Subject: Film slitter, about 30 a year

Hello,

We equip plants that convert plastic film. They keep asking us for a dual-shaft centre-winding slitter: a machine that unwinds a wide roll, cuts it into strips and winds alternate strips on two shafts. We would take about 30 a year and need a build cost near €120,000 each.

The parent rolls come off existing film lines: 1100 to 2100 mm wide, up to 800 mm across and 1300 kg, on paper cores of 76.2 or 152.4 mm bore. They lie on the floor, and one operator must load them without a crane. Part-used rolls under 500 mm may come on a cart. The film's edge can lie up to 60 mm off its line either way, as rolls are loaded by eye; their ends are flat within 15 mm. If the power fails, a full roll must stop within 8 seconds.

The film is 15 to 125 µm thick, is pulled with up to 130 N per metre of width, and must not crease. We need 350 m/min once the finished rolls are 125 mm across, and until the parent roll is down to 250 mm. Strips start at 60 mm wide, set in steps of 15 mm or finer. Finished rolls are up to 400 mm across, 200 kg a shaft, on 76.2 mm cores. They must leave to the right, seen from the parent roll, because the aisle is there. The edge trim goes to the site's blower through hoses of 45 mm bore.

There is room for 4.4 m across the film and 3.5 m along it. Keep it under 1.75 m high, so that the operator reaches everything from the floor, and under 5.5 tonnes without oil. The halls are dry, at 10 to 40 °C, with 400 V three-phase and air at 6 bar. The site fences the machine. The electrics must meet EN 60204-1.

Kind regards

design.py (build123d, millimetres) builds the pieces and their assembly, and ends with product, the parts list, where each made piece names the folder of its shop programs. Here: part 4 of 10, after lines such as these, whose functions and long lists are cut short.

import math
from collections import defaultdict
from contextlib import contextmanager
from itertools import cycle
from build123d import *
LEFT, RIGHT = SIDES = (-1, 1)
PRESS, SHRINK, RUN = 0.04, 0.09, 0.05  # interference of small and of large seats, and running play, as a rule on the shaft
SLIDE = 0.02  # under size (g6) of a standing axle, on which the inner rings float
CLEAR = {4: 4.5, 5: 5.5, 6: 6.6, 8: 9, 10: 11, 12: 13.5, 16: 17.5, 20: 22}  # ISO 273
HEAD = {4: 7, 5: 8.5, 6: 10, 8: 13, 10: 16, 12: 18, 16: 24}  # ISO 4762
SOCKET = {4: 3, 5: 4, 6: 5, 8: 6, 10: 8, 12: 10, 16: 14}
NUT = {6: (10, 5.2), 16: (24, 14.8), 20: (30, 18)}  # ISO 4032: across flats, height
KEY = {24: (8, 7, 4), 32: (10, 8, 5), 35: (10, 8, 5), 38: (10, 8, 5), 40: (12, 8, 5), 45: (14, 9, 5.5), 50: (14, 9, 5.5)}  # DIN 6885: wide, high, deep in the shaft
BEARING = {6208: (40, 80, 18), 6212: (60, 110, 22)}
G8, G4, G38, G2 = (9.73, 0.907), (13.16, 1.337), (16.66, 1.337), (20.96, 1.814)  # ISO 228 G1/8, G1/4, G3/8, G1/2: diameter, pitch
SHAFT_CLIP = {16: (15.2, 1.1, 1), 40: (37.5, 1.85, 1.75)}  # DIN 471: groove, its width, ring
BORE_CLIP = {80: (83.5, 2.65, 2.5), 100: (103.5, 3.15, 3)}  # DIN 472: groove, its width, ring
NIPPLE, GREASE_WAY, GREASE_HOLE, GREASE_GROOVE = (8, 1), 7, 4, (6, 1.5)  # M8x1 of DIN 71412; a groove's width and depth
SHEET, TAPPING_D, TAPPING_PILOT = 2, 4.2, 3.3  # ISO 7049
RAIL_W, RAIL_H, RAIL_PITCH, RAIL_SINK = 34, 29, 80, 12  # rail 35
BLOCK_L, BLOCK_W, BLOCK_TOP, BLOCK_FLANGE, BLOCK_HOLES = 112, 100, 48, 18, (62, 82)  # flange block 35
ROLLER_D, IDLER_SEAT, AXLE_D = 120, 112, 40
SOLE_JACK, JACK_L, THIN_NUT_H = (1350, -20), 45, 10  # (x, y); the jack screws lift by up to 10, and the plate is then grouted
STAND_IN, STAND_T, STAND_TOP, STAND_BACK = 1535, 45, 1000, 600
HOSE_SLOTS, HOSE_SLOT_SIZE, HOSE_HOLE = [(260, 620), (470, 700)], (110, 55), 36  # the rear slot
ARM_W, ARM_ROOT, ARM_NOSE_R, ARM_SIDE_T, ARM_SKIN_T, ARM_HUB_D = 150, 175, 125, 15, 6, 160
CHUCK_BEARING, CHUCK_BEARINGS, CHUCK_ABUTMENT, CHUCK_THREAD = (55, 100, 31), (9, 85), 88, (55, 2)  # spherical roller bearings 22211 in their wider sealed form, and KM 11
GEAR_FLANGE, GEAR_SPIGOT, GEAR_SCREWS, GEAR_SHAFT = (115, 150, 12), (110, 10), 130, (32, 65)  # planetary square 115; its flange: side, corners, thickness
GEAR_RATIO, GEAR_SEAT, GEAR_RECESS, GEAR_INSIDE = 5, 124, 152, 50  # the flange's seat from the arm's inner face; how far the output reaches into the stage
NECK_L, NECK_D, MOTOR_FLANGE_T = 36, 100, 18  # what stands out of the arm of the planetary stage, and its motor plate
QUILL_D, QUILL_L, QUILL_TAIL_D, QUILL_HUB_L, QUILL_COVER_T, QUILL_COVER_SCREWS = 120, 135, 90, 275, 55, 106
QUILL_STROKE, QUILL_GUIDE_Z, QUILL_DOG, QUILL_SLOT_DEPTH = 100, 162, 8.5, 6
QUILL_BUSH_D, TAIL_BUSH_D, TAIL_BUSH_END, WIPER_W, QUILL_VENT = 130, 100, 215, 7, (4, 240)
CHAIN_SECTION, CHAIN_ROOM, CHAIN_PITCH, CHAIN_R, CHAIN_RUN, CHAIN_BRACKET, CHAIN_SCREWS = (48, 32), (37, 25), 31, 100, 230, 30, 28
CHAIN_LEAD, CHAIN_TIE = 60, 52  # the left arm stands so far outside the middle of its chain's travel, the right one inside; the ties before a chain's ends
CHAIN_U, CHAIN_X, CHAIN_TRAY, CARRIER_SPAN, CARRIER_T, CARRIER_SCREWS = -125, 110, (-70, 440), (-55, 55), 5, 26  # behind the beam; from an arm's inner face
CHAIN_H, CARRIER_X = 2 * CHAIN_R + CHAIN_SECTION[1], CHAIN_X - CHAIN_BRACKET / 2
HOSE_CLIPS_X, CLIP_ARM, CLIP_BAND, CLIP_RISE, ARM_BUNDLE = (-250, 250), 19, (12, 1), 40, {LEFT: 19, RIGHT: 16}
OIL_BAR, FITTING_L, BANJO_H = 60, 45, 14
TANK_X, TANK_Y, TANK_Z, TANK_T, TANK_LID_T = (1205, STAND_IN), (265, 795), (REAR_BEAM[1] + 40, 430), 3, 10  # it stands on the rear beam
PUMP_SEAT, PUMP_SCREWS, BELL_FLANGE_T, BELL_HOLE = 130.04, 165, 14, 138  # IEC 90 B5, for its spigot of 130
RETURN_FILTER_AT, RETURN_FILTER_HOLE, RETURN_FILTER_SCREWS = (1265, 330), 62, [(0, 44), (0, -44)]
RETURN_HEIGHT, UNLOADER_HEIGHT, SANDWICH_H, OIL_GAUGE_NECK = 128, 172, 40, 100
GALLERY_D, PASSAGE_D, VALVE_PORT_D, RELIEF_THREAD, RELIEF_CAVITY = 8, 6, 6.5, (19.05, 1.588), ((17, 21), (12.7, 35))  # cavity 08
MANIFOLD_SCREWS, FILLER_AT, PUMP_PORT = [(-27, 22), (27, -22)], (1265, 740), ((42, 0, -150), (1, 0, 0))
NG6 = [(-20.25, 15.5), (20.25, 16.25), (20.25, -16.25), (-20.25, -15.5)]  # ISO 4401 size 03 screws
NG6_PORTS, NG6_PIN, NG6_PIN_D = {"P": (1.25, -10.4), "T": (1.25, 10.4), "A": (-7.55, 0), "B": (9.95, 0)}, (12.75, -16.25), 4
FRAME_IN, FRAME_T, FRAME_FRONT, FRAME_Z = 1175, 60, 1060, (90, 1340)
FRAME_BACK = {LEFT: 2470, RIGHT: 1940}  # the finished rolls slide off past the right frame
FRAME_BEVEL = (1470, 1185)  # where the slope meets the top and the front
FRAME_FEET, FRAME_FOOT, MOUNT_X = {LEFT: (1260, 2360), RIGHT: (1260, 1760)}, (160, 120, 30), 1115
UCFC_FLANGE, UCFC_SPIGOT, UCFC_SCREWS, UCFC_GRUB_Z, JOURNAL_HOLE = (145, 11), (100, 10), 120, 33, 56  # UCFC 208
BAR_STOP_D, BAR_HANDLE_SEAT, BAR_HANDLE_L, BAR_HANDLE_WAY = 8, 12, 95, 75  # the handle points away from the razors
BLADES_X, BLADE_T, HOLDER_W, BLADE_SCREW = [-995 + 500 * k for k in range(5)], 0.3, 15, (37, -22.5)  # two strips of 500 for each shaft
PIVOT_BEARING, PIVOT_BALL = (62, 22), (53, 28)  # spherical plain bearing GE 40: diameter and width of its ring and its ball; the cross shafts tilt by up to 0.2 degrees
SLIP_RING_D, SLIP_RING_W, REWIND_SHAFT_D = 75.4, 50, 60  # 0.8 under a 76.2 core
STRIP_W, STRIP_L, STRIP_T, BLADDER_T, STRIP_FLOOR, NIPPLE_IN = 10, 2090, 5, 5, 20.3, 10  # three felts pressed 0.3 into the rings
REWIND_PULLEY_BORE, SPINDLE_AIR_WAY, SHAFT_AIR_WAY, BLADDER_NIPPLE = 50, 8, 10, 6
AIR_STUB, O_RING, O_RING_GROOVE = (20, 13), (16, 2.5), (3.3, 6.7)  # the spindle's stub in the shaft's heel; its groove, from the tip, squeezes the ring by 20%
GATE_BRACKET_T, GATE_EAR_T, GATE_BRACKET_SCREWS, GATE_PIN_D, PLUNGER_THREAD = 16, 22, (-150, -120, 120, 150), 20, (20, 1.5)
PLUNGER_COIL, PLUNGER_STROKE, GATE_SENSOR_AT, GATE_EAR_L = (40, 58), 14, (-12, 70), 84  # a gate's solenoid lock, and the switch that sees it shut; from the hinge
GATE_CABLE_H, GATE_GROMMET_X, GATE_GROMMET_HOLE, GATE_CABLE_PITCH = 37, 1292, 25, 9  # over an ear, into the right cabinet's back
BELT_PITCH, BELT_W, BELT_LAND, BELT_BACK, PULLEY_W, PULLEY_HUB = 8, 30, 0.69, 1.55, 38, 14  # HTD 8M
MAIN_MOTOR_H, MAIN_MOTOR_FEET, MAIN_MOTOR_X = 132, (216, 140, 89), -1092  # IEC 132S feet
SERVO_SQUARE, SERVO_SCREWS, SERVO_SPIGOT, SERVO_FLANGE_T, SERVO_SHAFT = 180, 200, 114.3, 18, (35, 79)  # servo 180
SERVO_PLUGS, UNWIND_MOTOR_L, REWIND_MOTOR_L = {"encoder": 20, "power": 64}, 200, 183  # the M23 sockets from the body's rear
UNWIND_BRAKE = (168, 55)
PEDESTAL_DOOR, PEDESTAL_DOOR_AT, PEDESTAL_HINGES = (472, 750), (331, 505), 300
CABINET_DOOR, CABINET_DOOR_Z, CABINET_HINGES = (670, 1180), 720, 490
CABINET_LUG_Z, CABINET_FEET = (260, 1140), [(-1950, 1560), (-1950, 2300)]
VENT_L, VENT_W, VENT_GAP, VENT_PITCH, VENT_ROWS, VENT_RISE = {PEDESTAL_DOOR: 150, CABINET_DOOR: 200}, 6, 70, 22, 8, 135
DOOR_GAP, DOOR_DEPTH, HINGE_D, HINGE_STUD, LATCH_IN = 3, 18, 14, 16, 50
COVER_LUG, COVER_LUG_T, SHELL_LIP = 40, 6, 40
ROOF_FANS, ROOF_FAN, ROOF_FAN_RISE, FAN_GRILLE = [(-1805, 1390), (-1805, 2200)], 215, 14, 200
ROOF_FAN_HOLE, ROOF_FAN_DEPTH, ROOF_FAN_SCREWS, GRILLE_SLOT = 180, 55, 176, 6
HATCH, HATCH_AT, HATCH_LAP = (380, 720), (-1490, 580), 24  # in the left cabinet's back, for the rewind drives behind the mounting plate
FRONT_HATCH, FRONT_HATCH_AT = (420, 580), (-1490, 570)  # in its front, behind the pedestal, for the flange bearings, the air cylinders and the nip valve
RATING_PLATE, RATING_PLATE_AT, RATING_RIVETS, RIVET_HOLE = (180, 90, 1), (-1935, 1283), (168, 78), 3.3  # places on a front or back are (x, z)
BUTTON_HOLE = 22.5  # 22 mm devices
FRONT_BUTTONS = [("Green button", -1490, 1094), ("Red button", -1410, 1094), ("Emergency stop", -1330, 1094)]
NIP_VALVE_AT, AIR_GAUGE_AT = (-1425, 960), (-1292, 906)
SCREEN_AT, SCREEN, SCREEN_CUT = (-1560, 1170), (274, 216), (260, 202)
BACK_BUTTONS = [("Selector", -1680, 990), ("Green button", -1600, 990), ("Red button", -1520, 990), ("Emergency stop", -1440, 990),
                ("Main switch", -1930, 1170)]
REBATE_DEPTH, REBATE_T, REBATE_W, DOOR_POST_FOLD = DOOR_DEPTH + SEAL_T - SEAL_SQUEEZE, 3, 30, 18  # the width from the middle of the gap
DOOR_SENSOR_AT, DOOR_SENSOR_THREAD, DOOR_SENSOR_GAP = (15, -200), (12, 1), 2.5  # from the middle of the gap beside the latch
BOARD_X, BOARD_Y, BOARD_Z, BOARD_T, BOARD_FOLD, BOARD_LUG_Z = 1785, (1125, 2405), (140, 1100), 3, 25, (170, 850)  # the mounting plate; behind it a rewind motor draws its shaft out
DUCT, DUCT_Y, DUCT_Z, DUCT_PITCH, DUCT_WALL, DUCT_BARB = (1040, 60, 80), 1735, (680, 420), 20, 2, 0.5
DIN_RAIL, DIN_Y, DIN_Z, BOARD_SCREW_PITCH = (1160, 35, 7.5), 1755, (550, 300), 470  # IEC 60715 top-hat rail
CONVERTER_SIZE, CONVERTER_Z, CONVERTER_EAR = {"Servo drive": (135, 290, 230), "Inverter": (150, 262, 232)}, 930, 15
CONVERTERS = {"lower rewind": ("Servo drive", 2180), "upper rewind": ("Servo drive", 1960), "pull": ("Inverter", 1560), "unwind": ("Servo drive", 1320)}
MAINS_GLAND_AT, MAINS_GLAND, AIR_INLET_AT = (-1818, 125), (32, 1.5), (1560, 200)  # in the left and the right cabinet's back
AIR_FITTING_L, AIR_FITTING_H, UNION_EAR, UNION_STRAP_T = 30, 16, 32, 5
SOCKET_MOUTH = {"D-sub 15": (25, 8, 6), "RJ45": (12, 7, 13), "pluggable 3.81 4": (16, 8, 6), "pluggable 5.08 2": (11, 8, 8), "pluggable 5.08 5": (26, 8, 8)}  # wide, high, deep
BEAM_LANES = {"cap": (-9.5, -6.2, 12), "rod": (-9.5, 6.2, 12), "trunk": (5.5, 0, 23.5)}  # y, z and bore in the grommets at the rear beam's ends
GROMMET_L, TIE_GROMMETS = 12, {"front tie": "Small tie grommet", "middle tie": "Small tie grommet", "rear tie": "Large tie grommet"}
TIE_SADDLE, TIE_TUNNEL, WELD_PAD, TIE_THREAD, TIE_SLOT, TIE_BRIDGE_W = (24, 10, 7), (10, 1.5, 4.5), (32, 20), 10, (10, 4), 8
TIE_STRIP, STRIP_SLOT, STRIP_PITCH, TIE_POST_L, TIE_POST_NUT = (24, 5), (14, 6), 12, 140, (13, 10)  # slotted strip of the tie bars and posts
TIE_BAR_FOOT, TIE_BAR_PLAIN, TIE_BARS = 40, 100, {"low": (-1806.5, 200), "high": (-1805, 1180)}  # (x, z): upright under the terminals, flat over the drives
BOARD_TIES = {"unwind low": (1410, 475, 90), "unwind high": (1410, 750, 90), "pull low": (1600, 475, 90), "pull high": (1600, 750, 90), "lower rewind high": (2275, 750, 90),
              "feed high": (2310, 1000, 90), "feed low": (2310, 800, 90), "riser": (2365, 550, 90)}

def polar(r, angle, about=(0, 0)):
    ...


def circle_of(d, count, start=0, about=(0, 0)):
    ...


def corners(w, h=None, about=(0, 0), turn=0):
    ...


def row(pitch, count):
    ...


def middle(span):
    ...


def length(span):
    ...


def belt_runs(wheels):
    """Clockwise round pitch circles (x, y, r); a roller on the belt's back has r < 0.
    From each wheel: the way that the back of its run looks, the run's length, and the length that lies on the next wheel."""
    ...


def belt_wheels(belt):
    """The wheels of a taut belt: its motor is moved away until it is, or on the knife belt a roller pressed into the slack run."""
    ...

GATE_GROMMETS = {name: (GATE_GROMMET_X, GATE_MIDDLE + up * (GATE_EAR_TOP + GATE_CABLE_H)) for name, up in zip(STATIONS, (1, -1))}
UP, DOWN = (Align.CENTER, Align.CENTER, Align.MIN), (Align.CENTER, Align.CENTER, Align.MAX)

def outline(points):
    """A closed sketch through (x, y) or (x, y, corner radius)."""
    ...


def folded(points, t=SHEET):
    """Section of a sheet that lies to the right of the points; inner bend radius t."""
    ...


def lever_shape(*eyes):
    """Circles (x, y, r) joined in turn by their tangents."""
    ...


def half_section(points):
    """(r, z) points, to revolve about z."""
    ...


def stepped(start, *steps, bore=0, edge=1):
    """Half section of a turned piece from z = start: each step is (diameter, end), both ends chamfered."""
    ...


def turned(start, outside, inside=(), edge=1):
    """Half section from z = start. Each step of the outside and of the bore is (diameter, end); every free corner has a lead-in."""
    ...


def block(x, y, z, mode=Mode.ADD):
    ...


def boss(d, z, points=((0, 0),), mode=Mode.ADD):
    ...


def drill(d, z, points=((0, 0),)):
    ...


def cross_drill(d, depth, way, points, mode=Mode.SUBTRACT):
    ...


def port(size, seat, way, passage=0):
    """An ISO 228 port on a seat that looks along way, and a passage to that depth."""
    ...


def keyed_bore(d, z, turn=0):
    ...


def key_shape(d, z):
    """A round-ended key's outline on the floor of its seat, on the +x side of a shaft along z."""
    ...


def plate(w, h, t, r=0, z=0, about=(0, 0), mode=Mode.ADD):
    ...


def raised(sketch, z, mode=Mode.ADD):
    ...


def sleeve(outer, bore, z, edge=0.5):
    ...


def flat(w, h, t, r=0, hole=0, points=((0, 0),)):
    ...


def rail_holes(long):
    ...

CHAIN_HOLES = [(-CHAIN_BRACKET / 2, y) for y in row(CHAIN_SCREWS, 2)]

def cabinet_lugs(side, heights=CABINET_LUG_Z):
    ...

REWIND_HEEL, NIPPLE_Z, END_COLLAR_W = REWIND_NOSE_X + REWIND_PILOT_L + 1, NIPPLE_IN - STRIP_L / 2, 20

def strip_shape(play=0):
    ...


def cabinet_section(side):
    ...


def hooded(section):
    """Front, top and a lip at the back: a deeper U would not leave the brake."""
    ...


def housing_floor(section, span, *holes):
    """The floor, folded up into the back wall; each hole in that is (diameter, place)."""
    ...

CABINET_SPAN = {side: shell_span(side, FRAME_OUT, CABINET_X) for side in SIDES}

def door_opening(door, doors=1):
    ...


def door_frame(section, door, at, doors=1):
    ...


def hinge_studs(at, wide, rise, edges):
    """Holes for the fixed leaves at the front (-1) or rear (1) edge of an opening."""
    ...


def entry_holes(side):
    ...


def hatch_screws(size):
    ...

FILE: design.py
def make_left_cabinet_shell():
    start, back, top = CABINET_SPAN[LEFT][0], FRAME_BACK[LEFT], FRAME_Z[1]
    with BuildPart() as shell:
        raised(folded(cabinet_section(LEFT)), (0, length(CABINET_SPAN[LEFT])))
        entry_holes(LEFT)
        cross_drill(MAINS_GLAND[0] + 0.5, SHEET, (-1, 0, 0), [(back, MAINS_GLAND_AT[1], MAINS_GLAND_AT[0] - start)])
        devices = [(x, z) for _, x, z in FRONT_BUTTONS] + [NIP_VALVE_AT, AIR_GAUGE_AT]
        cross_drill(BUTTON_HOLE, SHEET, (1, 0, 0), [(FRAME_FRONT, z, x - start) for x, z in devices])
        cross_drill(RIVET_HOLE, SHEET, (1, 0, 0), [(FRAME_FRONT, z, x - start) for x, z in corners(*RATING_RIVETS, RATING_PLATE_AT)])
        cross_drill(BUTTON_HOLE, SHEET, (-1, 0, 0), [(back, z, x - start) for _, x, z in BACK_BUTTONS])
        with Locations((back, SCREEN_AT[1], SCREEN_AT[0] - start)):
            Box(4 * SHEET, SCREEN_CUT[1], SCREEN_CUT[0], mode=Mode.SUBTRACT)
        cross_drill(ROOF_FAN_HOLE, SHEET, (0, -1, 0), [(y, top, x - start) for x, y in ROOF_FANS])
        cross_drill(TAPPING_PILOT, SHEET, (0, -1, 0), [(y, top, x - start) for at in ROOF_FANS for x, y in corners(ROOF_FAN_SCREWS, about=at)])
        for wall, size, (x, z) in ((back, HATCH, HATCH_AT), (FRAME_FRONT + SHEET, FRONT_HATCH, FRONT_HATCH_AT)):
            with BuildSketch(Plane(origin=(wall, z, x - start), x_dir=(0, 0, 1), z_dir=(-1, 0, 0))):
                RectangleRounded(size[0] - 2 * HATCH_LAP, size[1] - 2 * HATCH_LAP, 20)
            extrude(amount=SHEET, mode=Mode.SUBTRACT)
            cross_drill(TAPPING_PILOT, SHEET, (-1, 0, 0), [(wall, z + v, x + u - start) for u, v in hatch_screws(size)])
    return shell.part


def make_right_cabinet_shell():
    with BuildPart() as shell:
        raised(folded(hooded(cabinet_section(RIGHT))), (0, length(CABINET_SPAN[RIGHT])))
        entry_holes(RIGHT)
    return shell.part


def cabinet_middle(side):
    return (FRAME_FRONT + FRAME_BACK[side]) / 2


def cabinet_face(side, edges):
    at = (cabinet_middle(side), CABINET_DOOR_Z)
    with BuildPart() as face:
        add(door_frame(cabinet_section(side), CABINET_DOOR, at, len(edges)))
        drill(CLEAR[6], (0, SHEET), hinge_studs(at, len(edges) * (CABINET_DOOR[0] + DOOR_GAP), CABINET_HINGES, edges))
    return face.part


def make_left_cabinet_face():
    return cabinet_face(LEFT, [-1, 1])


def make_right_cabinet_face():
    return cabinet_face(RIGHT, [-1])


def make_left_cabinet_floor():
    start, low = CABINET_SPAN[LEFT][0], FRAME_Z[0]
    with BuildPart() as floor:
        block((FRAME_FRONT + SHEET, FRAME_BACK[LEFT] - SHEET), (low, low + 2 * SHEET), (0, length(CABINET_SPAN[LEFT])))
        cross_drill(CLEAR[16], 2 * SHEET, (0, 1, 0), [(y, low, x - start) for x, y in CABINET_FEET])
    return floor.part


def make_right_cabinet_floor():
    return housing_floor(cabinet_section(RIGHT), CABINET_SPAN[RIGHT], (BUTTON_HOLE, AIR_INLET_AT), *((GATE_GROMMET_HOLE, at) for at in GATE_GROMMETS.values()))


def make_cabinet_gusset():
    """Closes a cabinet above the side frame's slope."""
    front, top = FRAME_FRONT + SHEET, FRAME_Z[1] - SHEET
    with BuildPart() as gusset:
        raised(outline([(front, FRAME_BEVEL[1] - 20), (FRAME_BEVEL[0], top - 18), (FRAME_BEVEL[0], top), (front, top, SHEET)]), (0, SHEET))
    return gusset.part


def make_cover_lug():
    """An angle welded into a housing, for a screw through the frame, the mounting plate or an earth terminal."""
    half, t = COVER_LUG / 2, COVER_LUG_T
    with BuildPart() as lug:
        extrude(Plane.XZ * outline([(-half, COVER_LUG), (-half, 0), (half, 0), (half, t), (t - half, t), (t - half, COVER_LUG)]), amount=half, both=True)
        drill(6, (0, COVER_LUG_T))
    return lug.part


def door(size, hinge, rise):
    """A folded pan seen from outside, its face on z = 0; hinged at its left (-1) or right (1) edge. Its corners, and the rebates', are welded shut but drawn open"""
    w, h = size[0] / 2, size[1] / 2
    with BuildPart() as pan:
        extrude(Plane.XZ * folded([(-w, -DOOR_DEPTH), (-w, 0), (w, 0), (w, -DOOR_DEPTH)]), amount=h - 2 * SHEET, both=True)
        extrude(Plane.YZ * folded([(-h, -DOOR_DEPTH), (-h, 0), (h, 0), (h, -DOOR_DEPTH)]), amount=w - 2 * SHEET, both=True)
        drill(BUTTON_HOLE, (0, -SHEET), [(-hinge * (w - LATCH_IN), 0)])
        drill(CLEAR[6], (0, -SHEET), [(hinge * (w + DOOR_GAP / 2 - HINGE_STUD), y + 20) for y in (-rise, rise)])
        with BuildSketch():
            with Locations((0, VENT_RISE - h)):
                with GridLocations(VENT_L[size] + VENT_GAP, VENT_PITCH, 2, VENT_ROWS):
                    SlotOverall(VENT_L[size], VENT_W)
        extrude(amount=-SHEET, mode=Mode.SUBTRACT)
    return pan.part


def make_pedestal_door():
    return door(PEDESTAL_DOOR, LEFT, PEDESTAL_HINGES)


def make_left_hung_door():
    return door(CABINET_DOOR, LEFT, CABINET_HINGES)


def make_right_hung_door():
    return door(CABINET_DOOR, RIGHT, CABINET_HINGES)


def rebate_window(door, doors=1):
    return [size - DOOR_GAP - 2 * REBATE_W for size in door_opening(door, doors)]


def rebate_frame(door, doors=1):
    """A tray with a window, welded behind an opening: the door's seal shuts on its front, the latch grips its back."""
    w, h = (size / 2 + 2 * REBATE_T for size in door_opening(door, doors))
    back = -REBATE_DEPTH - REBATE_T
    with BuildPart() as frame:
        for plane, half, long in ((Plane.XZ, w, h), (Plane.YZ, h, w)):
            extrude(plane * folded([(half, -SHEET), (half, back), (-half, back), (-half, -SHEET)], REBATE_T), amount=long - 2 * REBATE_T, both=True)
        plate(*rebate_window(door, doors), REBATE_T, 10, back, mode=Mode.SUBTRACT)
        if doors == 1:
            drill(DOOR_SENSOR_THREAD[0], (back, -REBATE_DEPTH), [((door[0] + DOOR_GAP) / 2 - DOOR_SENSOR_AT[0], DOOR_SENSOR_AT[1])])
    return frame.part


def make_pedestal_rebate():
    return rebate_frame(PEDESTAL_DOOR)


def make_left_cabinet_rebate():
    return rebate_frame(CABINET_DOOR, 2)


def make_right_cabinet_rebate():
    return rebate_frame(CABINET_DOOR)


def make_cabinet_door_stop():
    """A channel that stands in the rebate's window, behind the meeting edges of two doors."""
    back = -REBATE_DEPTH - REBATE_T
    section = folded([(REBATE_W, back + DOOR_POST_FOLD), (REBATE_W, back), (-REBATE_W, back), (-REBATE_W, back + DOOR_POST_FOLD)], REBATE_T)
    with BuildPart() as post:
        extrude(Plane.XZ * section, amount=rebate_window(CABINET_DOOR)[1] / 2, both=True)
        drill(DOOR_SENSOR_THREAD[0], (back, -REBATE_DEPTH), [(side * DOOR_SENSOR_AT[0], DOOR_SENSOR_AT[1]) for side in SIDES])
    return post.part


def make_drive_hatch():
    return flat(*HATCH, SHEET, 10, CLEAR[4], hatch_screws(HATCH))


def make_front_hatch():
    return flat(*FRONT_HATCH, SHEET, 10, CLEAR[4], hatch_screws(FRONT_HATCH))


def make_fan_grille():
    """Rings of slots between four spokes."""
    with BuildPart() as grille:
        plate(FAN_GRILLE, FAN_GRILLE, SHEET, 10)
        drill(CLEAR[4], (0, SHEET), corners(ROOF_FAN_SCREWS))
        for r in range(30, ROOF_FAN_HOLE // 2, GRILLE_SLOT + 4):
            spoke = math.degrees(GRILLE_SLOT / r)
            with BuildSketch():
                for start in range(0, 360, 90):
                    SlotArc(CenterArc((0, 0), r, start + spoke, 90 - 2 * spoke), GRILLE_SLOT)
            extrude(amount=SHEET, mode=Mode.SUBTRACT)
    return grille.part


def make_rating_plate():
    return flat(*RATING_PLATE, 3, RIVET_HOLE, corners(*RATING_RIVETS))


BOARD_ROW_SCREWS = [(x, 0) for x in row(BOARD_SCREW_PITCH, 3)]


def converter_screws(piece):
    w, h, _ = CONVERTER_SIZE[piece]
    x, y = w / 2 - 10, (h - CONVERTER_EAR) / 2
    return [(-x, y), (x, y), (0, -y)]


def make_mounting_plate():
    """Drawn in the machine's y and z. Its four ears lie on the doors' side of their lugs."""
    (low, high), half, lugs = BOARD_Z, COVER_LUG / 2, cabinet_lugs(LEFT, BOARD_LUG_Z)
    with BuildPart() as board:
        extrude(Plane.YZ.offset(BOARD_Y[0]) * folded([(high, BOARD_FOLD), (high, 0), (low, 0), (low, BOARD_FOLD)], BOARD_T), amount=length(BOARD_Y), dir=(1, 0, 0))
        for z in BOARD_LUG_Z:
            block((lugs[0][0] - 14, lugs[-1][0] + 14), (z - half, z + half), (0, BOARD_T))
        drill(CLEAR[6], (0, BOARD_T), lugs)
        drill(5, (0, BOARD_T), [(y + u, z) for y, heights in ((DUCT_Y, DUCT_Z), (DIN_Y, DIN_Z)) for z in heights for u, _ in BOARD_ROW_SCREWS])
        drill(5, (0, BOARD_T), [(y + u, CONVERTER_Z + v) for piece, y in CONVERTERS.values() for u, v in converter_screws(piece)])
        with BuildSketch():
            with Locations(*[Pos(y, z) * Rot(0, 0, turn) * Pos(0, v) for y, z, turn in BOARD_TIES.values() for v in row(TIE_BRIDGE_W + TIE_SLOT[1], 2)]):
                SlotOverall(*TIE_SLOT)  # a cable tie goes through each pair
        extrude(amount=BOARD_T, mode=Mode.SUBTRACT)
    return board.part


def strip_slots(start, end):
    """In a row along y; a bundle crosses the strip along x, and its tie goes round the web between two slots."""
    with BuildSketch() as slots:
        with Locations((0, (start + end) / 2)), GridLocations(0, STRIP_PITCH, 1, int((end - start) // STRIP_PITCH)):
            SlotOverall(*STRIP_SLOT)
    return slots.sketch


def make_tie_bar():
    """Its feet are welded to the left cabinet's front and back; the cables are tied to it before they reach their terminals."""
    (wide, t), long = TIE_STRIP, FRAME_BACK[LEFT] - FRAME_FRONT - 2 * SHEET
    with BuildPart() as bar:
        extrude(Plane.YZ * folded([(long, TIE_BAR_FOOT), (long, -t / 2), (0, -t / 2), (0, TIE_BAR_FOOT)], t), amount=wide / 2, both=True)
        extrude(strip_slots(TIE_BAR_PLAIN, long - TIE_BAR_PLAIN), amount=t, both=True, mode=Mode.SUBTRACT)
    return bar.part


# ---------------------------------------------------------------- bought: fasteners, bearings, guides
def hexagon(flats, z, mode=Mode.ADD):
    raised(outline(circle_of(flats / math.cos(math.radians(30)), 6)), z, mode)


def make_cap_screw(size, long):
    with BuildPart() as screw:
        revolve(stepped(-long, (size, 0), (HEAD[size], size), edge=0.6), Axis.Z)
        hexagon(SOCKET[size], (0.45 * size, size), Mode.SUBTRACT)
    return screw.part


def make_tapping_screw(long):
    with BuildPart() as screw:
        revolve(half_section([(0, -long), (0.4, -long), (TAPPING_D / 2, 0.8 * TAPPING_D - long), (TAPPING_D / 2, 0), (4, 0), (4, 3.5, 1.5), (0, 3.5)]), Axis.Z)
        for slot in ((4.4, 1), (1, 4.4)):
            plate(*slot, 2, z=1.5, mode=Mode.SUBTRACT)
    return screw.part


def make_set_screw(size, long):
    with BuildPart() as screw:
        revolve(stepped(-long, (size, 0), edge=0.6), Axis.Z)
        hexagon(size / 2, (-0.4 * long, 0), Mode.SUBTRACT)
    return screw.part


def make_guide_screw():
    with BuildPart() as screw:
        revolve(stepped(-20, (QUILL_DOG, -14), (12, 0), edge=0.6), Axis.Z)
        hexagon(6, (-6, 0), Mode.SUBTRACT)
    return screw.part


def make_circlip(d):
    inner, _, t = SHAFT_CLIP[d]
    lugs = [polar(inner / 2 + 1.7 * t, angle) for angle in (-18, 18)]
    with BuildPart() as clip:
        boss(inner + 4 * t, (0, t), [(-t / 2, 0)])
        boss(3.6 * t, (0, t), lugs)
        drill(inner, (0, t))
        drill(1.5 * t, (0, t), lugs)
        block((0, d), (-1.6 * t, 1.6 * t), (0, t), Mode.SUBTRACT)
    return clip.part


def make_bore_circlip(bore):
    outer, _, t = BORE_CLIP[bore]
    lugs = [polar(outer / 2 - 6, angle) for angle in (-12, 12)]
    with BuildPart() as clip:
        boss(outer, (0, t))
        drill(0.88 * outer, (0, t), [(2, 0)])
        boss(9, (0, t), lugs)
        drill(3.5, (0, t), lugs)
        block((0, outer), (-4, 4), (0, t), Mode.SUBTRACT)
    return clip.part


def make_grease_nipple():
    with BuildPart() as nipple:
        revolve(half_section([(0, -5.5), (NIPPLE[0] / 2, -5.5), (NIPPLE[0] / 2, 3), (2.4, 6), (3.25, 8), (2, 10.5), (0, 10.5)]), Axis.Z)
        hexagon(9, (0, 3))
        drill(2, (-5.5, 9))
    return nipple.part


def make_quill_wiper():
    r, seat = QUILL_D / 2, QUILL_BUSH_D / 2
    with BuildPart() as wiper:
        revolve(half_section([(r - 0.6, 0), (r + 1, 0), (r + 2, 2), (r + 3, 0), (seat, 0), (seat, WIPER_W), (r + 1, WIPER_W), (r + 1, 4)]), Axis.Z)
    return wiper.part


def make_slot_grommet():
    (long, wide), deep = HOSE_SLOT_SIZE, STAND_T
    with BuildPart() as grommet:
        for grow, z, mode in ((0, (-deep, 0), Mode.ADD), (10, (0, 3), Mode.ADD), (-6, (-deep, 3), Mode.SUBTRACT)):
            plate(wide + grow, long + grow, length(z), (wide + grow) / 2, z[0], mode=mode)
    return grommet.part


def make_plate_grommet(hole, bore):
    """Pushed into a hole in a thick plate."""
    with BuildPart() as grommet:
        revolve(stepped(-GROMMET_L, (hole, 0), (hole + 4, 3), bore=bore, edge=0.5), Axis.Z)
    return grommet.part


def make_beam_grommet():
    """Keeps the two lift hoses and the trunk side by side."""
    with BuildPart() as grommet:
        revolve(stepped(-GROMMET_L, (HOSE_HOLE, 0), (HOSE_HOLE + 4, 3), edge=0), Axis.Z)
        for *at, bore in BEAM_LANES.values():
            drill(bore, (-GROMMET_L, 3), [at])
    return grommet.part


def make_tie_saddle(screwed):
    """The bundle lies along x on its back; the tie goes through the tunnel."""
    wide, low, high = TIE_TUNNEL
    with BuildPart() as saddle:
        plate(*TIE_SADDLE, 2)
        block(row(wide, 2), row(TIE_SADDLE[1], 2), (low, high), Mode.SUBTRACT)
        if screwed:
            boss(6, (-TIE_THREAD, 0))
        else:
            plate(*WELD_PAD, low, 2)
    return saddle.part


def make_tie_post():
    (wide, t), (flats, high) = TIE_STRIP, TIE_POST_NUT
    with BuildPart() as post:
        boss(6, (-TIE_THREAD, 0))
        hexagon(flats, (0, high))
        plate(wide, t, TIE_POST_L - high, z=high)
        extrude(Plane.XZ * strip_slots(high, TIE_POST_L), amount=t, both=True, mode=Mode.SUBTRACT)
    return post.part


def round_socket(d, seat, way, long, bore=0):
    """A threaded receptacle or a gland, whose mouth looks along way."""
    cross_drill(d, long, -Vector(way), [seat], Mode.ADD)
    if bore:
        cross_drill(bore, long - 2, -Vector(way), [seat])
        cross_drill(bore - 2, long, -Vector(way), [seat], Mode.ADD)  # the insert with its contacts


def flat_socket(kind, seat, way):
    with Locations(Plane(origin=seat, x_dir=(1, 0, 0), z_dir=way)):
        Box(*SOCKET_MOUTH[kind], align=DOWN, mode=Mode.SUBTRACT)


def make_p_clip(d):
    """It lies on z = 0 with its screw at the origin; what it holds runs along x."""
    wide, t = CLIP_BAND
    with BuildPart() as clip:
        block((-wide / 2, wide / 2), (-wide / 2, CLIP_ARM), (0, 2 * t))
        cross_drill(d + 3 * t, wide, (1, 0, 0), [(-wide / 2, CLIP_ARM, d / 2 + 2.5 * t)], Mode.ADD)
        cross_drill(d, wide, (1, 0, 0), [(-wide / 2, CLIP_ARM, d / 2 + 2.5 * t)])
        drill(CLEAR[5], (0, 2 * t))
    return clip.part


def make_clip_stand_off():
    with BuildPart() as post:
        hexagon(10, (0, CLIP_RISE))
        boss(5, (-CARRIER_T, 0))
        drill(5, (CLIP_RISE - 10, CLIP_RISE))
    return post.part


def make_drag_chain(side):
    """The fixed run lies on z = 0; both go toward +x. Its links are drawn as one piece, without the bars that snap on over the cables"""
    lead = -side * CHAIN_LEAD
    bend = CHAIN_RUN + lead / 2

    def band(inside):
        with BuildSketch() as sketch:
            for r, mode in ((CHAIN_H / 2, Mode.ADD), (CHAIN_R - inside / 2, Mode.SUBTRACT)):
                add(outline([(0, -1), (0, -r), (bend + r, -r, r), (bend + r, r, r), (lead, r), (lead, 1)]), mode=mode)
        return Pos(0, 0, CHAIN_H / 2) * (Plane.XZ * sketch.sketch)

    with BuildPart() as chain:
        extrude(band(CHAIN_SECTION[1]), amount=CHAIN_SECTION[0] / 2, both=True)
        extrude(band(CHAIN_ROOM[1]), amount=CHAIN_ROOM[0] / 2, both=True, mode=Mode.SUBTRACT)
        straight = [Pos((start + bend) / 2 + x, 0, CHAIN_H / 2 + up * CHAIN_R) for up, start in zip(SIDES, (0, lead)) for x in row(CHAIN_PITCH, int(bend - start) // CHAIN_PITCH)]
        bent = [Pos(bend, 0, CHAIN_H / 2) * Rot(0, 90 + math.degrees(s / CHAIN_R), 0) * Pos(0, 0, CHAIN_R) for s in row(CHAIN_PITCH, int(math.pi * CHAIN_R / CHAIN_PITCH))]
        with Locations(*straight, *bent):
            Box(CHAIN_PITCH / 2, CHAIN_ROOM[0], 2 * CHAIN_SECTION[1], mode=Mode.SUBTRACT)  # between the cross bars
            with Locations(*[(0, y, 0) for y in row(CHAIN_SECTION[0], 2)]):
                Cylinder(4, 3, rotation=(90, 0, 0), mode=Mode.SUBTRACT)  # the links' pivots
        plate(CHAIN_BRACKET + 10, CHAIN_SECTION[0], 2, about=(5 - CHAIN_BRACKET / 2, 0))
        drill(CLEAR[4], (0, 2), CHAIN_HOLES)
    return chain.part


def make_levelling_screw():
    with BuildPart() as screw:
        boss(20, (-JACK_L, 0))
        hexagon(30, (0, 12.5))
    return screw.part


def make_nut(size, high=0):
    with BuildPart() as nut:
        hexagon(NUT[size][0], (0, high or NUT[size][1]))
        drill(size, (0, NUT[size][1]))
    return nut.part


def make_rivet():
    with BuildPart() as rivet:
        revolve(stepped(-4.8, (5.2, -3), (3, 0), (5.2, 1.8), edge=1.5), Axis.Z)
    return rivet.part


def make_stop_pin():
    return sleeve(BAR_STOP_D, 0, (0, 20), 0.8)


def make_key(wide, high, long):
    with BuildPart() as key:
        with BuildSketch(Plane.YZ):
            SlotOverall(long, wide, rotation=90)
        extrude(amount=high)
    return key.part


def make_square_key(wide, high, long):
    with BuildPart() as key:
        block((0, high), row(wide, 2), row(long, 2))
    return key.part


def make_bearing_ring(number, inner):
    """The row of balls is a rib on the inner ring"""
    bore, outer, wide = BEARING[number]
    race = bore + 0.32 * (outer - bore)
    balls = [(race, wide / 4), (race + 8, 3 * wide / 4), (race, wide)]
    room = [(d + 2 * RUN, z + play) for (d, z), play in zip(balls, (-RUN, RUN, 0))]
    with BuildPart() as ring:
        revolve(turned(0, balls, [(bore, wide)], 0) if inner else turned(0, [(outer, wide)], room, 0.3), Axis.Z)
    return ring.part


def make_lock_nut(thread, outer):
    with BuildPart() as nut:
        revolve(stepped(0, (outer, 11), bore=thread), Axis.Z)
        with PolarLocations(outer / 2, 4):
            Box(6, 7, 30, mode=Mode.SUBTRACT)
    return nut.part


def rail_section(play=0):
    w, waist, h = RAIL_W / 2 + play, 0.36 * RAIL_W + play, RAIL_H
    half = [(w, 0), (w, 0.45 * h), (waist, 0.58 * h), (waist, 0.68 * h), (w, 0.8 * h), (w, h + play)]
    return Plane.YZ * outline(half + [(-y, z) for y, z in half[::-1]])


def make_rail(long):
    with BuildPart() as rail:
        extrude(rail_section(), amount=long / 2, both=True)
        holes = [(x, 0) for x in rail_holes(long)]
        drill(CLEAR[8], (0, RAIL_H), holes)
        drill(14, (RAIL_H - RAIL_SINK, RAIL_H), holes)
    return rail.part


def make_carriage():
    with BuildPart() as carriage:
        plate(BLOCK_L, 68, BLOCK_TOP - 9.5, z=7.5)
        plate(80, BLOCK_W, BLOCK_FLANGE, z=BLOCK_TOP - BLOCK_FLANGE)
        extrude(rail_section(RUN), amount=BLOCK_L, both=True, mode=Mode.SUBTRACT)
        drill(10, (BLOCK_TOP - BLOCK_FLANGE, BLOCK_TOP), corners(*BLOCK_HOLES))
    return carriage.part


def make_flange_bearing_housing():
    """Its spigot centres it in the side frame."""
    with BuildPart() as housing:
        revolve(stepped(-UCFC_SPIGOT[1], (UCFC_SPIGOT[0] - RUN, 0), UCFC_FLANGE), Axis.Z)
        revolve(half_section([(0, 0), (50, 0), (46, 26, 3), (0, 26)]), Axis.Z)
        cross_drill(6, 58, (-1, 0, 0), [(0, 0, 19)], Mode.ADD)  # grease nipple
        drill(51.9, (-UCFC_SPIGOT[1], 26))
        drill(60.1, (4.95, 17.05))
        drill(14, (0, UCFC_FLANGE[1]), circle_of(UCFC_SCREWS, 4, 45))
    return housing.part


def make_flange_bearing_ring():
    with BuildPart() as ring:
        revolve(stepped(-8, (51.8, 5), (60, 17), (51.8, 41.2), bore=40, edge=0.6), Axis.Z)
        cross_drill(8, 30, (0, 1, 0), [(0, 0, UCFC_GRUB_Z)])
    return ring.part


def make_pivot_bearing_ring():
    d, wide = PIVOT_BEARING
    with BuildPart() as ring:
        revolve(stepped(-wide / 2, (d, wide / 2)), Axis.Z)
        Sphere((PIVOT_BALL[0] + RUN) / 2, mode=Mode.SUBTRACT)
    return ring.part


def make_pivot_bearing_ball():
    d, wide = PIVOT_BALL
    with BuildPart() as ball:
        Sphere(d / 2)
        Cylinder(d, wide, mode=Mode.INTERSECT)
        drill(AXLE_D, row(wide, 2))
    return ball.part


def make_machine_mount():
    top = FRAME_Z[0] - FRAME_FOOT[2]
    with BuildPart() as mount:
        revolve(half_section([(0, 0), (80, 0), (80, 30, 8), (35, 53), (20, 53), (20, top), (10, top), (10, top + 70), (0, top + 70)]), Axis.Z)
    return mount.part


def make_levelling_foot():
    with BuildPart() as foot:
        revolve(half_section([(0, 0), (40, 0), (40, 8), (14, 24), (8, 24), (8, FRAME_Z[0] + 35), (0, FRAME_Z[0] + 35)]), Axis.Z)
        hexagon(24, (FRAME_Z[0] - 14, FRAME_Z[0]))
    return foot.part


def make_star_knob():
    with BuildPart() as knob:
        revolve(stepped(-25, (8, 0), (14, 13), (40, 26), edge=0.6), Axis.Z)
        drill(11, (13, 26), circle_of(46, 7))
    return knob.part


PLUNGER_SOCKET = ((PLUNGER_COIL[0] / 2 + 10, 0, GATE_CABLE_H), (1, 0, 0))


def make_plunger_body():
    with BuildPart() as body:
        boss(PLUNGER_THREAD[0], (1 - GATE_EAR_T, 0))
        hexagon(27, (0, 8))
        revolve(stepped(8, PLUNGER_COIL, edge=3), Axis.Z)
        round_socket(8, *PLUNGER_SOCKET, 12, 6)
        drill(12, (-GATE_EAR_T, 14))
        drill(18.1, (14, 34 + PLUNGER_STROKE))
    return body.part


def make_plunger_pin():
    with BuildPart() as pin:
        revolve(stepped(-GATE_EAR_T - 12, (12 - RUN, 14), (18, 34), edge=1.5), Axis.Z)
    return pin.part


def make_razor_blade():
    with BuildPart() as blade:
        extrude(Plane.YZ * outline([(-9.5, 0), (-8, -BLADE_T / 2), (9.5, -BLADE_T / 2), (9.5, BLADE_T / 2), (-8, BLADE_T / 2)]), amount=19, both=True)
        drill(4.2, (-BLADE_T, BLADE_T))
    return blade.part


def make_slip_ring():
    """Its three sprung cams wedge in the core; its bore slips on the friction strips."""
    r = SLIP_RING_D / 2
    with BuildPart() as ring:
        add(sleeve(SLIP_RING_D, REWIND_SHAFT_D, (RUN - SLIP_RING_W / 2, SLIP_RING_W / 2)))
        with BuildSketch():
            with PolarLocations(r, 3):
                add(outline([(-3, -6), (0.4, 3), (0.4, 5), (-3, 5)]))
        extrude(amount=SLIP_RING_W / 2 - 7, both=True)
    return ring.part


def make_strip_bladder():
    with BuildPart() as bladder:
        raised(strip_shape(), (0, BLADDER_T))
        boss(BLADDER_NIPPLE, (-10, 0), [(NIPPLE_Z, 0)])
        drill(3, (-10, BLADDER_T - 1.5), [(NIPPLE_Z, 0)])
    return bladder.part


def make_friction_strip():
    with BuildPart() as strip:
        raised(strip_shape(2 * RUN), (0, STRIP_T))
    return strip.part


def make_o_ring():
    with BuildPart() as ring:
        Torus(sum(O_RING) / 2, O_RING[1] / 2)
    return ring.part


UNION_PORT, UNION_EAR_Z = ((-26, 0, 55), (-1, 0, 0)), (15, 26)


def make_union_rotor():
    with BuildPart() as rotor:
        revolve(stepped(-11, (G4[0], 0), (16, 25), (24, 35), (16, 45)), Axis.Z)
        hexagon(22, (0, 10))
        drill(PASSAGE_D, (-11, 45))
    return rotor.part


def make_union_housing():
    with BuildPart() as housing:
        revolve(turned(UNION_EAR_Z[0], [(40, 70)], [(16.1, 24.95), (24.1, 35.05), (16.1, 62), (0, 70)], 0), Axis.Z)
        block((15, UNION_EAR + 7), (-7, 7), UNION_EAR_Z)
        drill(CLEAR[5], UNION_EAR_Z, [(UNION_EAR, 0)])
        cross_drill(24, 13, (1, 0, 0), [UNION_PORT[0]], Mode.ADD)
        port(G38, *UNION_PORT, 26)
    return housing.part


# ---------------------------------------------------------------- bought: belts and pulleys
PULLEY_SCREW_Z = (PULLEY_W + PULLEY_HUB) / 2


def make_pulley(teeth, bore):
    tip, half = teeth * BELT_PITCH / math.pi - 2 * BELT_LAND, PULLEY_W / 2
    with BuildPart() as pulley:
        with BuildSketch():
            Circle(tip / 2)
            with PolarLocations(tip / 2 - 0.7, teeth):
                Circle(2.9, mode=Mode.SUBTRACT)
        extrude(amount=half - 2, both=True)
        for end in SIDES:
            boss(tip + 8, (end * (half - 2), end * half))
        boss(bore + 24, (half, half + PULLEY_HUB))
        keyed_bore(bore, (-half, half + PULLEY_HUB))
        cross_drill(8, bore, (0, 1, 0), [(0, 0, PULLEY_SCREW_Z)])
    return pulley.part


def belt_phase(belt, way):
    """Where the first tooth lies on the upper run, and the second pulley's angle, with the first pulley's key toward +y."""
    wheels = belt_wheels(belt)
    runs = belt_runs(wheels)
    first, (back, run, wrap) = math.radians(way + runs[0][0]) * wheels[0][2] % BELT_PITCH, runs[-1]
    return first, (way + back - math.degrees((first + run + wrap) / wheels[-1][2])) % (360 / belt[1])

def make_belt(belt, way):
    wheels = belt_wheels(belt)
    runs = belt_runs(wheels)

    def point(s, out):
        for a, b, (back, run, wrap) in cycle(zip(wheels, wheels[1:] + wheels[:1], runs)):
            if s < run:
                return polar(s, back - 90, polar(a[2] + out, back, a))
            if s < run + wrap:
                return polar(b[2] + out, back - math.degrees((s - run) / b[2]), b)
            s -= run + wrap

    first, tooth = belt_phase(belt, way)[0], ((-2.6, 0), (-1.3, 3), (1.3, 3), (2.6, 0))  # trapezoidal teeth
    with BuildPart() as band:
        with BuildSketch():
            with BuildLine():
                start = 0
                for _, run, wrap in runs:
                    Line(point(start, BELT_BACK), point(start + run, BELT_BACK))
                    ThreePointArc(*[point(start + run + share * wrap, BELT_BACK) for share in (0, 0.5, 1)])
                    start += run + wrap
            make_face()
        extrude(amount=BELT_W / 2, both=True)
        inside = [(*point(first + k * BELT_PITCH + s, -BELT_LAND - deep), 0) for k in range(1, belt[2] + 1) for s, deep in tooth]
        extrude(Face(Wire.make_polygon(inside)), amount=BELT_W, both=True, mode=Mode.SUBTRACT)
    return band.part


def make_race_ring(size, inner):
    bore, outer, wide = size
    race = [(bore + 12, 5), (bore + 20, wide - 5), (bore + 12, wide)]
    room = [(d + 2 * RUN, z + play) for (d, z), play in zip(race, (-RUN, RUN, 0))]
    with BuildPart() as ring:
        revolve(turned(0, race, [(bore, wide)], 0.3) if inner else turned(0, [(outer, wide)], room, 0.3), Axis.Z)
    return ring.part


def make_chuck_bearing_outer_ring():
    """With its rollers and its two sunk seals."""
    plain, wide = make_race_ring(CHUCK_BEARING, False), CHUCK_BEARING[2]
    with BuildPart() as ring:
        add(plain)
        for z in ((0, 1), (wide - 1, wide)):
            drill(CHUCK_ABUTMENT, z)
    return ring.part


# ---------------------------------------------------------------- bought: motors
def make_motor_shaft(d, long, inside):
    with BuildPart() as shaft:
        revolve(stepped(-inside, (d, 10 - inside), (d + 12, -30), (d, long)), Axis.Z)
        extrude(key_shape(d, (0.3 * long, 0.88 * long)), amount=KEY[d][1])
    return shaft.part


def rotor_room(d, inside):
    drill(d + 0.1, (-inside - 1, 5))
    drill(d + 12.1, (9.95 - inside, -29.95))


SERVO_SOCKET_H = 30
MAIN_MOTOR_GLANDS, PUMP_MOTOR_GLAND = {"power": ((205, -6, -135), (1, 0, 0)), "encoder": ((192, -6, -185), (1, 0, 0))}, ((105, 0, -172), (0, 0, -1))


def servo_socket(z, angled):
    """The mouth of a straight or an angled receptacle, and the way it looks."""
    return ((-SERVO_SQUARE / 2 - 13, 28, z), (0, 1, 0)) if angled else ((-SERVO_SQUARE / 2 - 21, 0, z), (-1, 0, 0))


def make_servo_case(long, cover, angled=False):
    half = SERVO_SQUARE / 2 - 4
    with BuildPart() as case:
        plate(2 * half - 3, 2 * half - 3, long - SERVO_FLANGE_T, z=-long)
        for z in ((-long, 80 - long), (82 - long, -52), (-50, -SERVO_FLANGE_T)):  # rear shield, stator, front shield
            plate(2 * half, 2 * half, length(z), z=z[0])
        drill(72, (-long, -SERVO_FLANGE_T), corners(2 * half))  # room for the flange's screws
        plate(SERVO_SQUARE, SERVO_SQUARE, SERVO_FLANGE_T, 20, -SERVO_FLANGE_T)
        revolve(stepped(-long - cover, (150, -long), edge=4), Axis.Z)  # encoder cover
        boss(142, (-long - 1, -long + 1))
        boss(SERVO_SPIGOT, (0, 3.2))
        for z in SERVO_PLUGS.values():
            cross_drill(32, SERVO_SOCKET_H if angled else 12, (-1, 0, 0), [(-half, 0, z - long)], Mode.ADD)
            round_socket(23, *servo_socket(z - long, angled), 16, 19)
        drill(CLEAR[12], (-SERVO_FLANGE_T, 0), circle_of(SERVO_SCREWS, 4, 45))
        rotor_room(SERVO_SHAFT[0], 150)
    return case.part


def make_unwind_motor_case():
    """With the spring-applied brake on its rear shield, and screwed to the planetary stage's plate."""
    plain, screw = make_servo_case(UNWIND_MOTOR_L, 12, True), make_cap_screw(12, 35)
    with BuildPart() as case:
        add(plain)
        revolve(stepped(-UNWIND_MOTOR_L - UNWIND_BRAKE[1], (UNWIND_BRAKE[0], -UNWIND_MOTOR_L - 4), edge=6), Axis.Z)
        plate(SERVO_SQUARE, SERVO_SQUARE, MOTOR_FLANGE_T + SERVO_FLANGE_T, 20, -SERVO_FLANGE_T)
        with Locations(*[Plane(origin=(x, y, -SERVO_FLANGE_T), z_dir=(0, 0, -1)) for x, y in circle_of(SERVO_SCREWS, 4, 45)]):
            add(screw)
        drill(SERVO_SHAFT[0] + 0.1, (-SERVO_FLANGE_T, MOTOR_FLANGE_T))
    return case.part


GEAR_L, GEAR_SUN = ARM_W + NECK_L - GEAR_SEAT, (20, 20)


def make_unwind_motor_shaft():
    """Its end is the planetary stage's sun."""
    d = SERVO_SHAFT[0]
    with BuildPart() as shaft:
        revolve(stepped(-150, (d, -140), (d + 12, -30), (d, 0), (GEAR_SUN[0], MOTOR_FLANGE_T + GEAR_L - GEAR_INSIDE + GEAR_SUN[1])), Axis.Z)
    return shaft.part


def make_unwind_gear_shaft():
    """The keyed output with its planet carrier, which closes round the sun."""
    plain = make_motor_shaft(*GEAR_SHAFT, GEAR_INSIDE)
    with BuildPart() as shaft:
        add(plain)
        drill(GEAR_SUN[0] + 1, (-GEAR_INSIDE, GEAR_SUN[1] + 0.5 - GEAR_INSIDE))
    return shaft.part


def make_unwind_gear_case():
    side, across_corners, t = GEAR_FLANGE
    with BuildPart() as case:
        plate(side, side, t, z=-t)
        boss(across_corners, (-t, 0), mode=Mode.INTERSECT)
        revolve(stepped(-GEAR_L, (NECK_D, 0), (GEAR_SPIGOT[0] - SLIDE, GEAR_SPIGOT[1])), Axis.Z)
        drill(CLEAR[8], (-t, 0), circle_of(GEAR_SCREWS, 4, 45))
        drill(GEAR_SHAFT[0] + 0.1, (-GEAR_L, GEAR_SPIGOT[1]))
        rotor_room(GEAR_SHAFT[0], GEAR_INSIDE)
    return case.part


def cowl_grille(d, z):
    """The air inlet in the end of a fan cowl."""
    with Locations(*[(x, y, z) for x in row(10, d // 10) for y in row(d / 6, 6) if math.hypot(x, abs(y) + d / 12) < d / 2 + 3]):
        Box(7, d / 6 - 3, 12, align=UP, mode=Mode.SUBTRACT)


def finned_body(d, z, angles):
    boss(d - 34, z)
    with Locations(*[Pos(0, 0, middle(z)) * Rot(0, 0, a) for a in angles]):
        Box(d / 2, 3, length(z), align=(Align.MIN, Align.CENTER, Align.CENTER))


def make_main_motor_case():
    """IEC 132S on feet; the feet lie toward +y."""
    across_feet, along_feet, first = MAIN_MOTOR_FEET
    with BuildPart() as case:
        revolve(half_section([(0, 0), (45, 0), (105, -25, 10), (112, -60), (112, -280), (129, -280), (129, -410, 35), (0, -410)]), Axis.Z)
        finned_body(258, (-280, -60), range(195, 346, 15))
        cowl_grille(170, -410)
        block((-128, 128), (MAIN_MOTOR_H - 15, MAIN_MOTOR_H), (20 - first, -20 - first - along_feet))
        block((-80, 80), (70, MAIN_MOTOR_H - 15), (20 - first, -20 - first - along_feet))
        block((90, 180), (-55, 30), (-110, -210))  # terminal box
        round_socket(27, *MAIN_MOTOR_GLANDS["power"], 25)
        round_socket(12, *MAIN_MOTOR_GLANDS["encoder"], 12, 8.2)
        cross_drill(12, 15, (0, -1, 0), [(x, MAIN_MOTOR_H, z) for x, z in corners(across_feet, along_feet, (0, -first - along_feet / 2))])
        rotor_room(38, 250)
    return case.part


def make_pump_motor_case():
    """IEC 90 B5."""
    with BuildPart() as case:
        revolve(half_section([(0, 3.5), (65, 3.5), (65, 0), (100, 0), (100, -11), (68, -11), (68, -195), (73, -195), (73, -258, 20), (0, -258)]), Axis.Z)
        finned_body(174, (-195, -50), [a + b for a in range(0, 360, 90) for b in (-30, -15, 0, 15, 30)])
        cowl_grille(90, -258)
        block((60, 125), (-42, 42), (-60, -150))  # terminal box
        round_socket(22, *PUMP_MOTOR_GLAND, 22)
        drill(12, (-11, 0), circle_of(PUMP_SCREWS, 4, 45))
        rotor_room(24, 170)
    return case.part


def make_oil_pump():
    """Gear pump with its bell housing and suction strainer. The bell's flange lies on the tank lid and centres the motor, whose face is z = 0."""
    seat, collar, under = PUMP_SEAT / 2, BELL_HOLE / 2 - 0.5, -BELL_FLANGE_T
    with BuildPart() as pump:
        revolve(half_section([(0, -60), (45, -60), (55, -5), (seat, -5), (seat, 0), (100, 0), (100, under), (collar, under), (collar, under - TANK_LID_T), (52, -95), (0, -95)]), Axis.Z)  # IEC 90 B5 bell
        plate(84, 100, 90, 15, -185)
        boss(50, (-235, -185))
        drill(CLEAR[10], (under, 0), circle_of(PUMP_SCREWS, 4, 45))
        port(G4, *PUMP_PORT)
        cross_drill(GALLERY_D, 42, (-1, 0, 0), PUMP_PORT[:1])
        drill(16, (-235, PUMP_PORT[0][2] + 10))
    return pump.part


def make_sandwich_plate(adjustable):
    """An NG6 sandwich valve with a cartridge in each end, for A and for B."""
    with BuildPart() as valve:
        plate(76, 46, SANDWICH_H, 2)
        for d, long in [(22, 96), *([(12, 130)] if adjustable else [])]:
            cross_drill(d, long, (1, 0, 0), [(-long / 2, 0, SANDWICH_H / 2)], Mode.ADD)
        drill(CLEAR[5], (0, SANDWICH_H), NG6)
        drill(VALVE_PORT_D, (0, SANDWICH_H), NG6_PORTS.values())
    return valve.part


COIL_PLUG = (57, 15, 58)
UNLOADER_PLUG, RETURN_FILTER_PORT = ((50, 0, 36), (1, 0, 0)), ((-42, 0, 26), (-1, 0, 0))


def make_unloading_valve():
    """Open from P to T until its coil is switched on with one of the spool valves."""
    with BuildPart() as valve:
        revolve(stepped(-28, (12.7 - RUN, -20), (15, -11), (19.05, 0), (13, 12), (36, 58), (18, 66), edge=0.6), Axis.Z)
        hexagon(24, (0, 10))
        block((0, UNLOADER_PLUG[0][0]), (-14, 14), (22, 50))
        drill(6, (-28, -13))
        cross_drill(5, 16, (1, 0, 0), [(-8, 0, -16)])
    return valve.part


def make_return_filter():
    """Its head stands on the lid; the element comes out under the screw cap, and the outlet lies under the oil."""
    with BuildPart() as unit:
        revolve(stepped(-210, (26, -130), (RETURN_FILTER_HOLE - 2, 0), (70, 46), (74, 58)), Axis.Z)
        hexagon(24, (58, 68))
        raised(lever_shape((*RETURN_FILTER_SCREWS[0], 10), (0, 0, 37), (*RETURN_FILTER_SCREWS[1], 10)), (0, 10))
        cross_drill(28, 15, (1, 0, 0), RETURN_FILTER_PORT[:1], Mode.ADD)
        drill(CLEAR[8], (0, 10), RETURN_FILTER_SCREWS)
        port(G38, *RETURN_FILTER_PORT)
        cross_drill(12, 42, (1, 0, 0), RETURN_FILTER_PORT[:1])
        drill(22, (-210, 36))
    return unit.part


def make_pipe_coupling():
    with BuildPart() as body:
        revolve(stepped(-11, (G38[0], 0), (20, 30), edge=0.6), Axis.Z)
        hexagon(24, (0, 8))
        hexagon(27, (13, 30))
        drill(11, (-11, 30))
    return body.part


def make_oil_valve():
    with BuildPart() as valve:
        plate(68, 46, 42, 3)
        cross_drill(40, 200, (1, 0, 0), [(-100, 0, 22)], Mode.ADD)
        for end in SIDES:
            block((end * 42, end * 72), (-15, 15), (30, 72))  # coil plug A
        drill(CLEAR[5], (0, 42), NG6)
        drill(6.5, (0, 12), NG6_PORTS.values())
    return valve.part


def make_relief_valve():
    with BuildPart() as valve:
        revolve(stepped(-28, (12.7 - RUN, -20), (15, -11), (19.05, 0), (18, 30), (8, 45), edge=0.6), Axis.Z)
        hexagon(22, (0, 10))
        hexagon(13, (30, 36))
        drill(6, (-28, -16))
    return valve.part


def make_hose_fitting(*branches):
    """A G1/4 stud with a crimped ferrule straight on, or one to the side at each (height, angle)."""
    top = max((z for z, _ in branches), default=0)
    with BuildPart() as body:
        boss(G4[0], (-11, 0))
        hexagon(19, (0, 2 * BANJO_H - 3 if branches else 8))
        boss(17, (0, top + 11 if branches else FITTING_L))
        if top > FITTING_L:
            hexagon(19, (FITTING_L - 8, FITTING_L + 8))  # the elbow's swivel nut
        for d, mode in ((16, Mode.ADD), (7, Mode.SUBTRACT)):
            for z, angle in branches:
                cross_drill(d, FITTING_L, (*polar(1, angle), 0), [(0, 0, z)], mode)
        drill(7.5, (-11, top + 4 if branches else FITTING_L))
    return body.part


def make_screw_plug(size, flats, window=0):
    with BuildPart() as plug:
        boss(size[0], (-8, 0))
        hexagon(flats, (0, 6))
        if window:
            drill(window, (4, 6))
    return plug.part


def make_gallery_plug():
    with BuildPart() as plug:
        boss(G8[0], (-8, 0))
        hexagon(5, (-4, 0), Mode.SUBTRACT)
    return plug.part


def make_filler_cap():
    with BuildPart() as cap:
        revolve(stepped(-10, (G2[0], 0), (28, 14), (40, 42), edge=1.5), Axis.Z)
        drill(12, (-10, 30))
        cross_drill(4, 40, (1, 0, 0), [(-20, 0, 22)])
    return cap.part


# ---------------------------------------------------------------- bought: cylinders and the guide actuator
def eye_case(section, body, bore, room, rod, pin, eye):
    """A cylinder's case along x from its rear eye, whose pin lies along z. eye: (diameter, width)."""
    with BuildPart() as case:
        extrude(Plane.YZ.offset(body[0]) * section, amount=length(body), dir=(1, 0, 0))
        boss(eye[0], (-eye[1] / 2, eye[1] / 2))
        block((0, body[0]), (-0.4 * eye[0], 0.4 * eye[0]), (-eye[1] / 2, eye[1] / 2))
        drill(pin, (-eye[1], eye[1]))
        cross_drill(bore, length(room), (1, 0, 0), [(room[0], 0, 0)])
        cross_drill(rod + 0.1, body[1] - room[1], (1, 0, 0), [(room[1], 0, 0)])
    return case.part
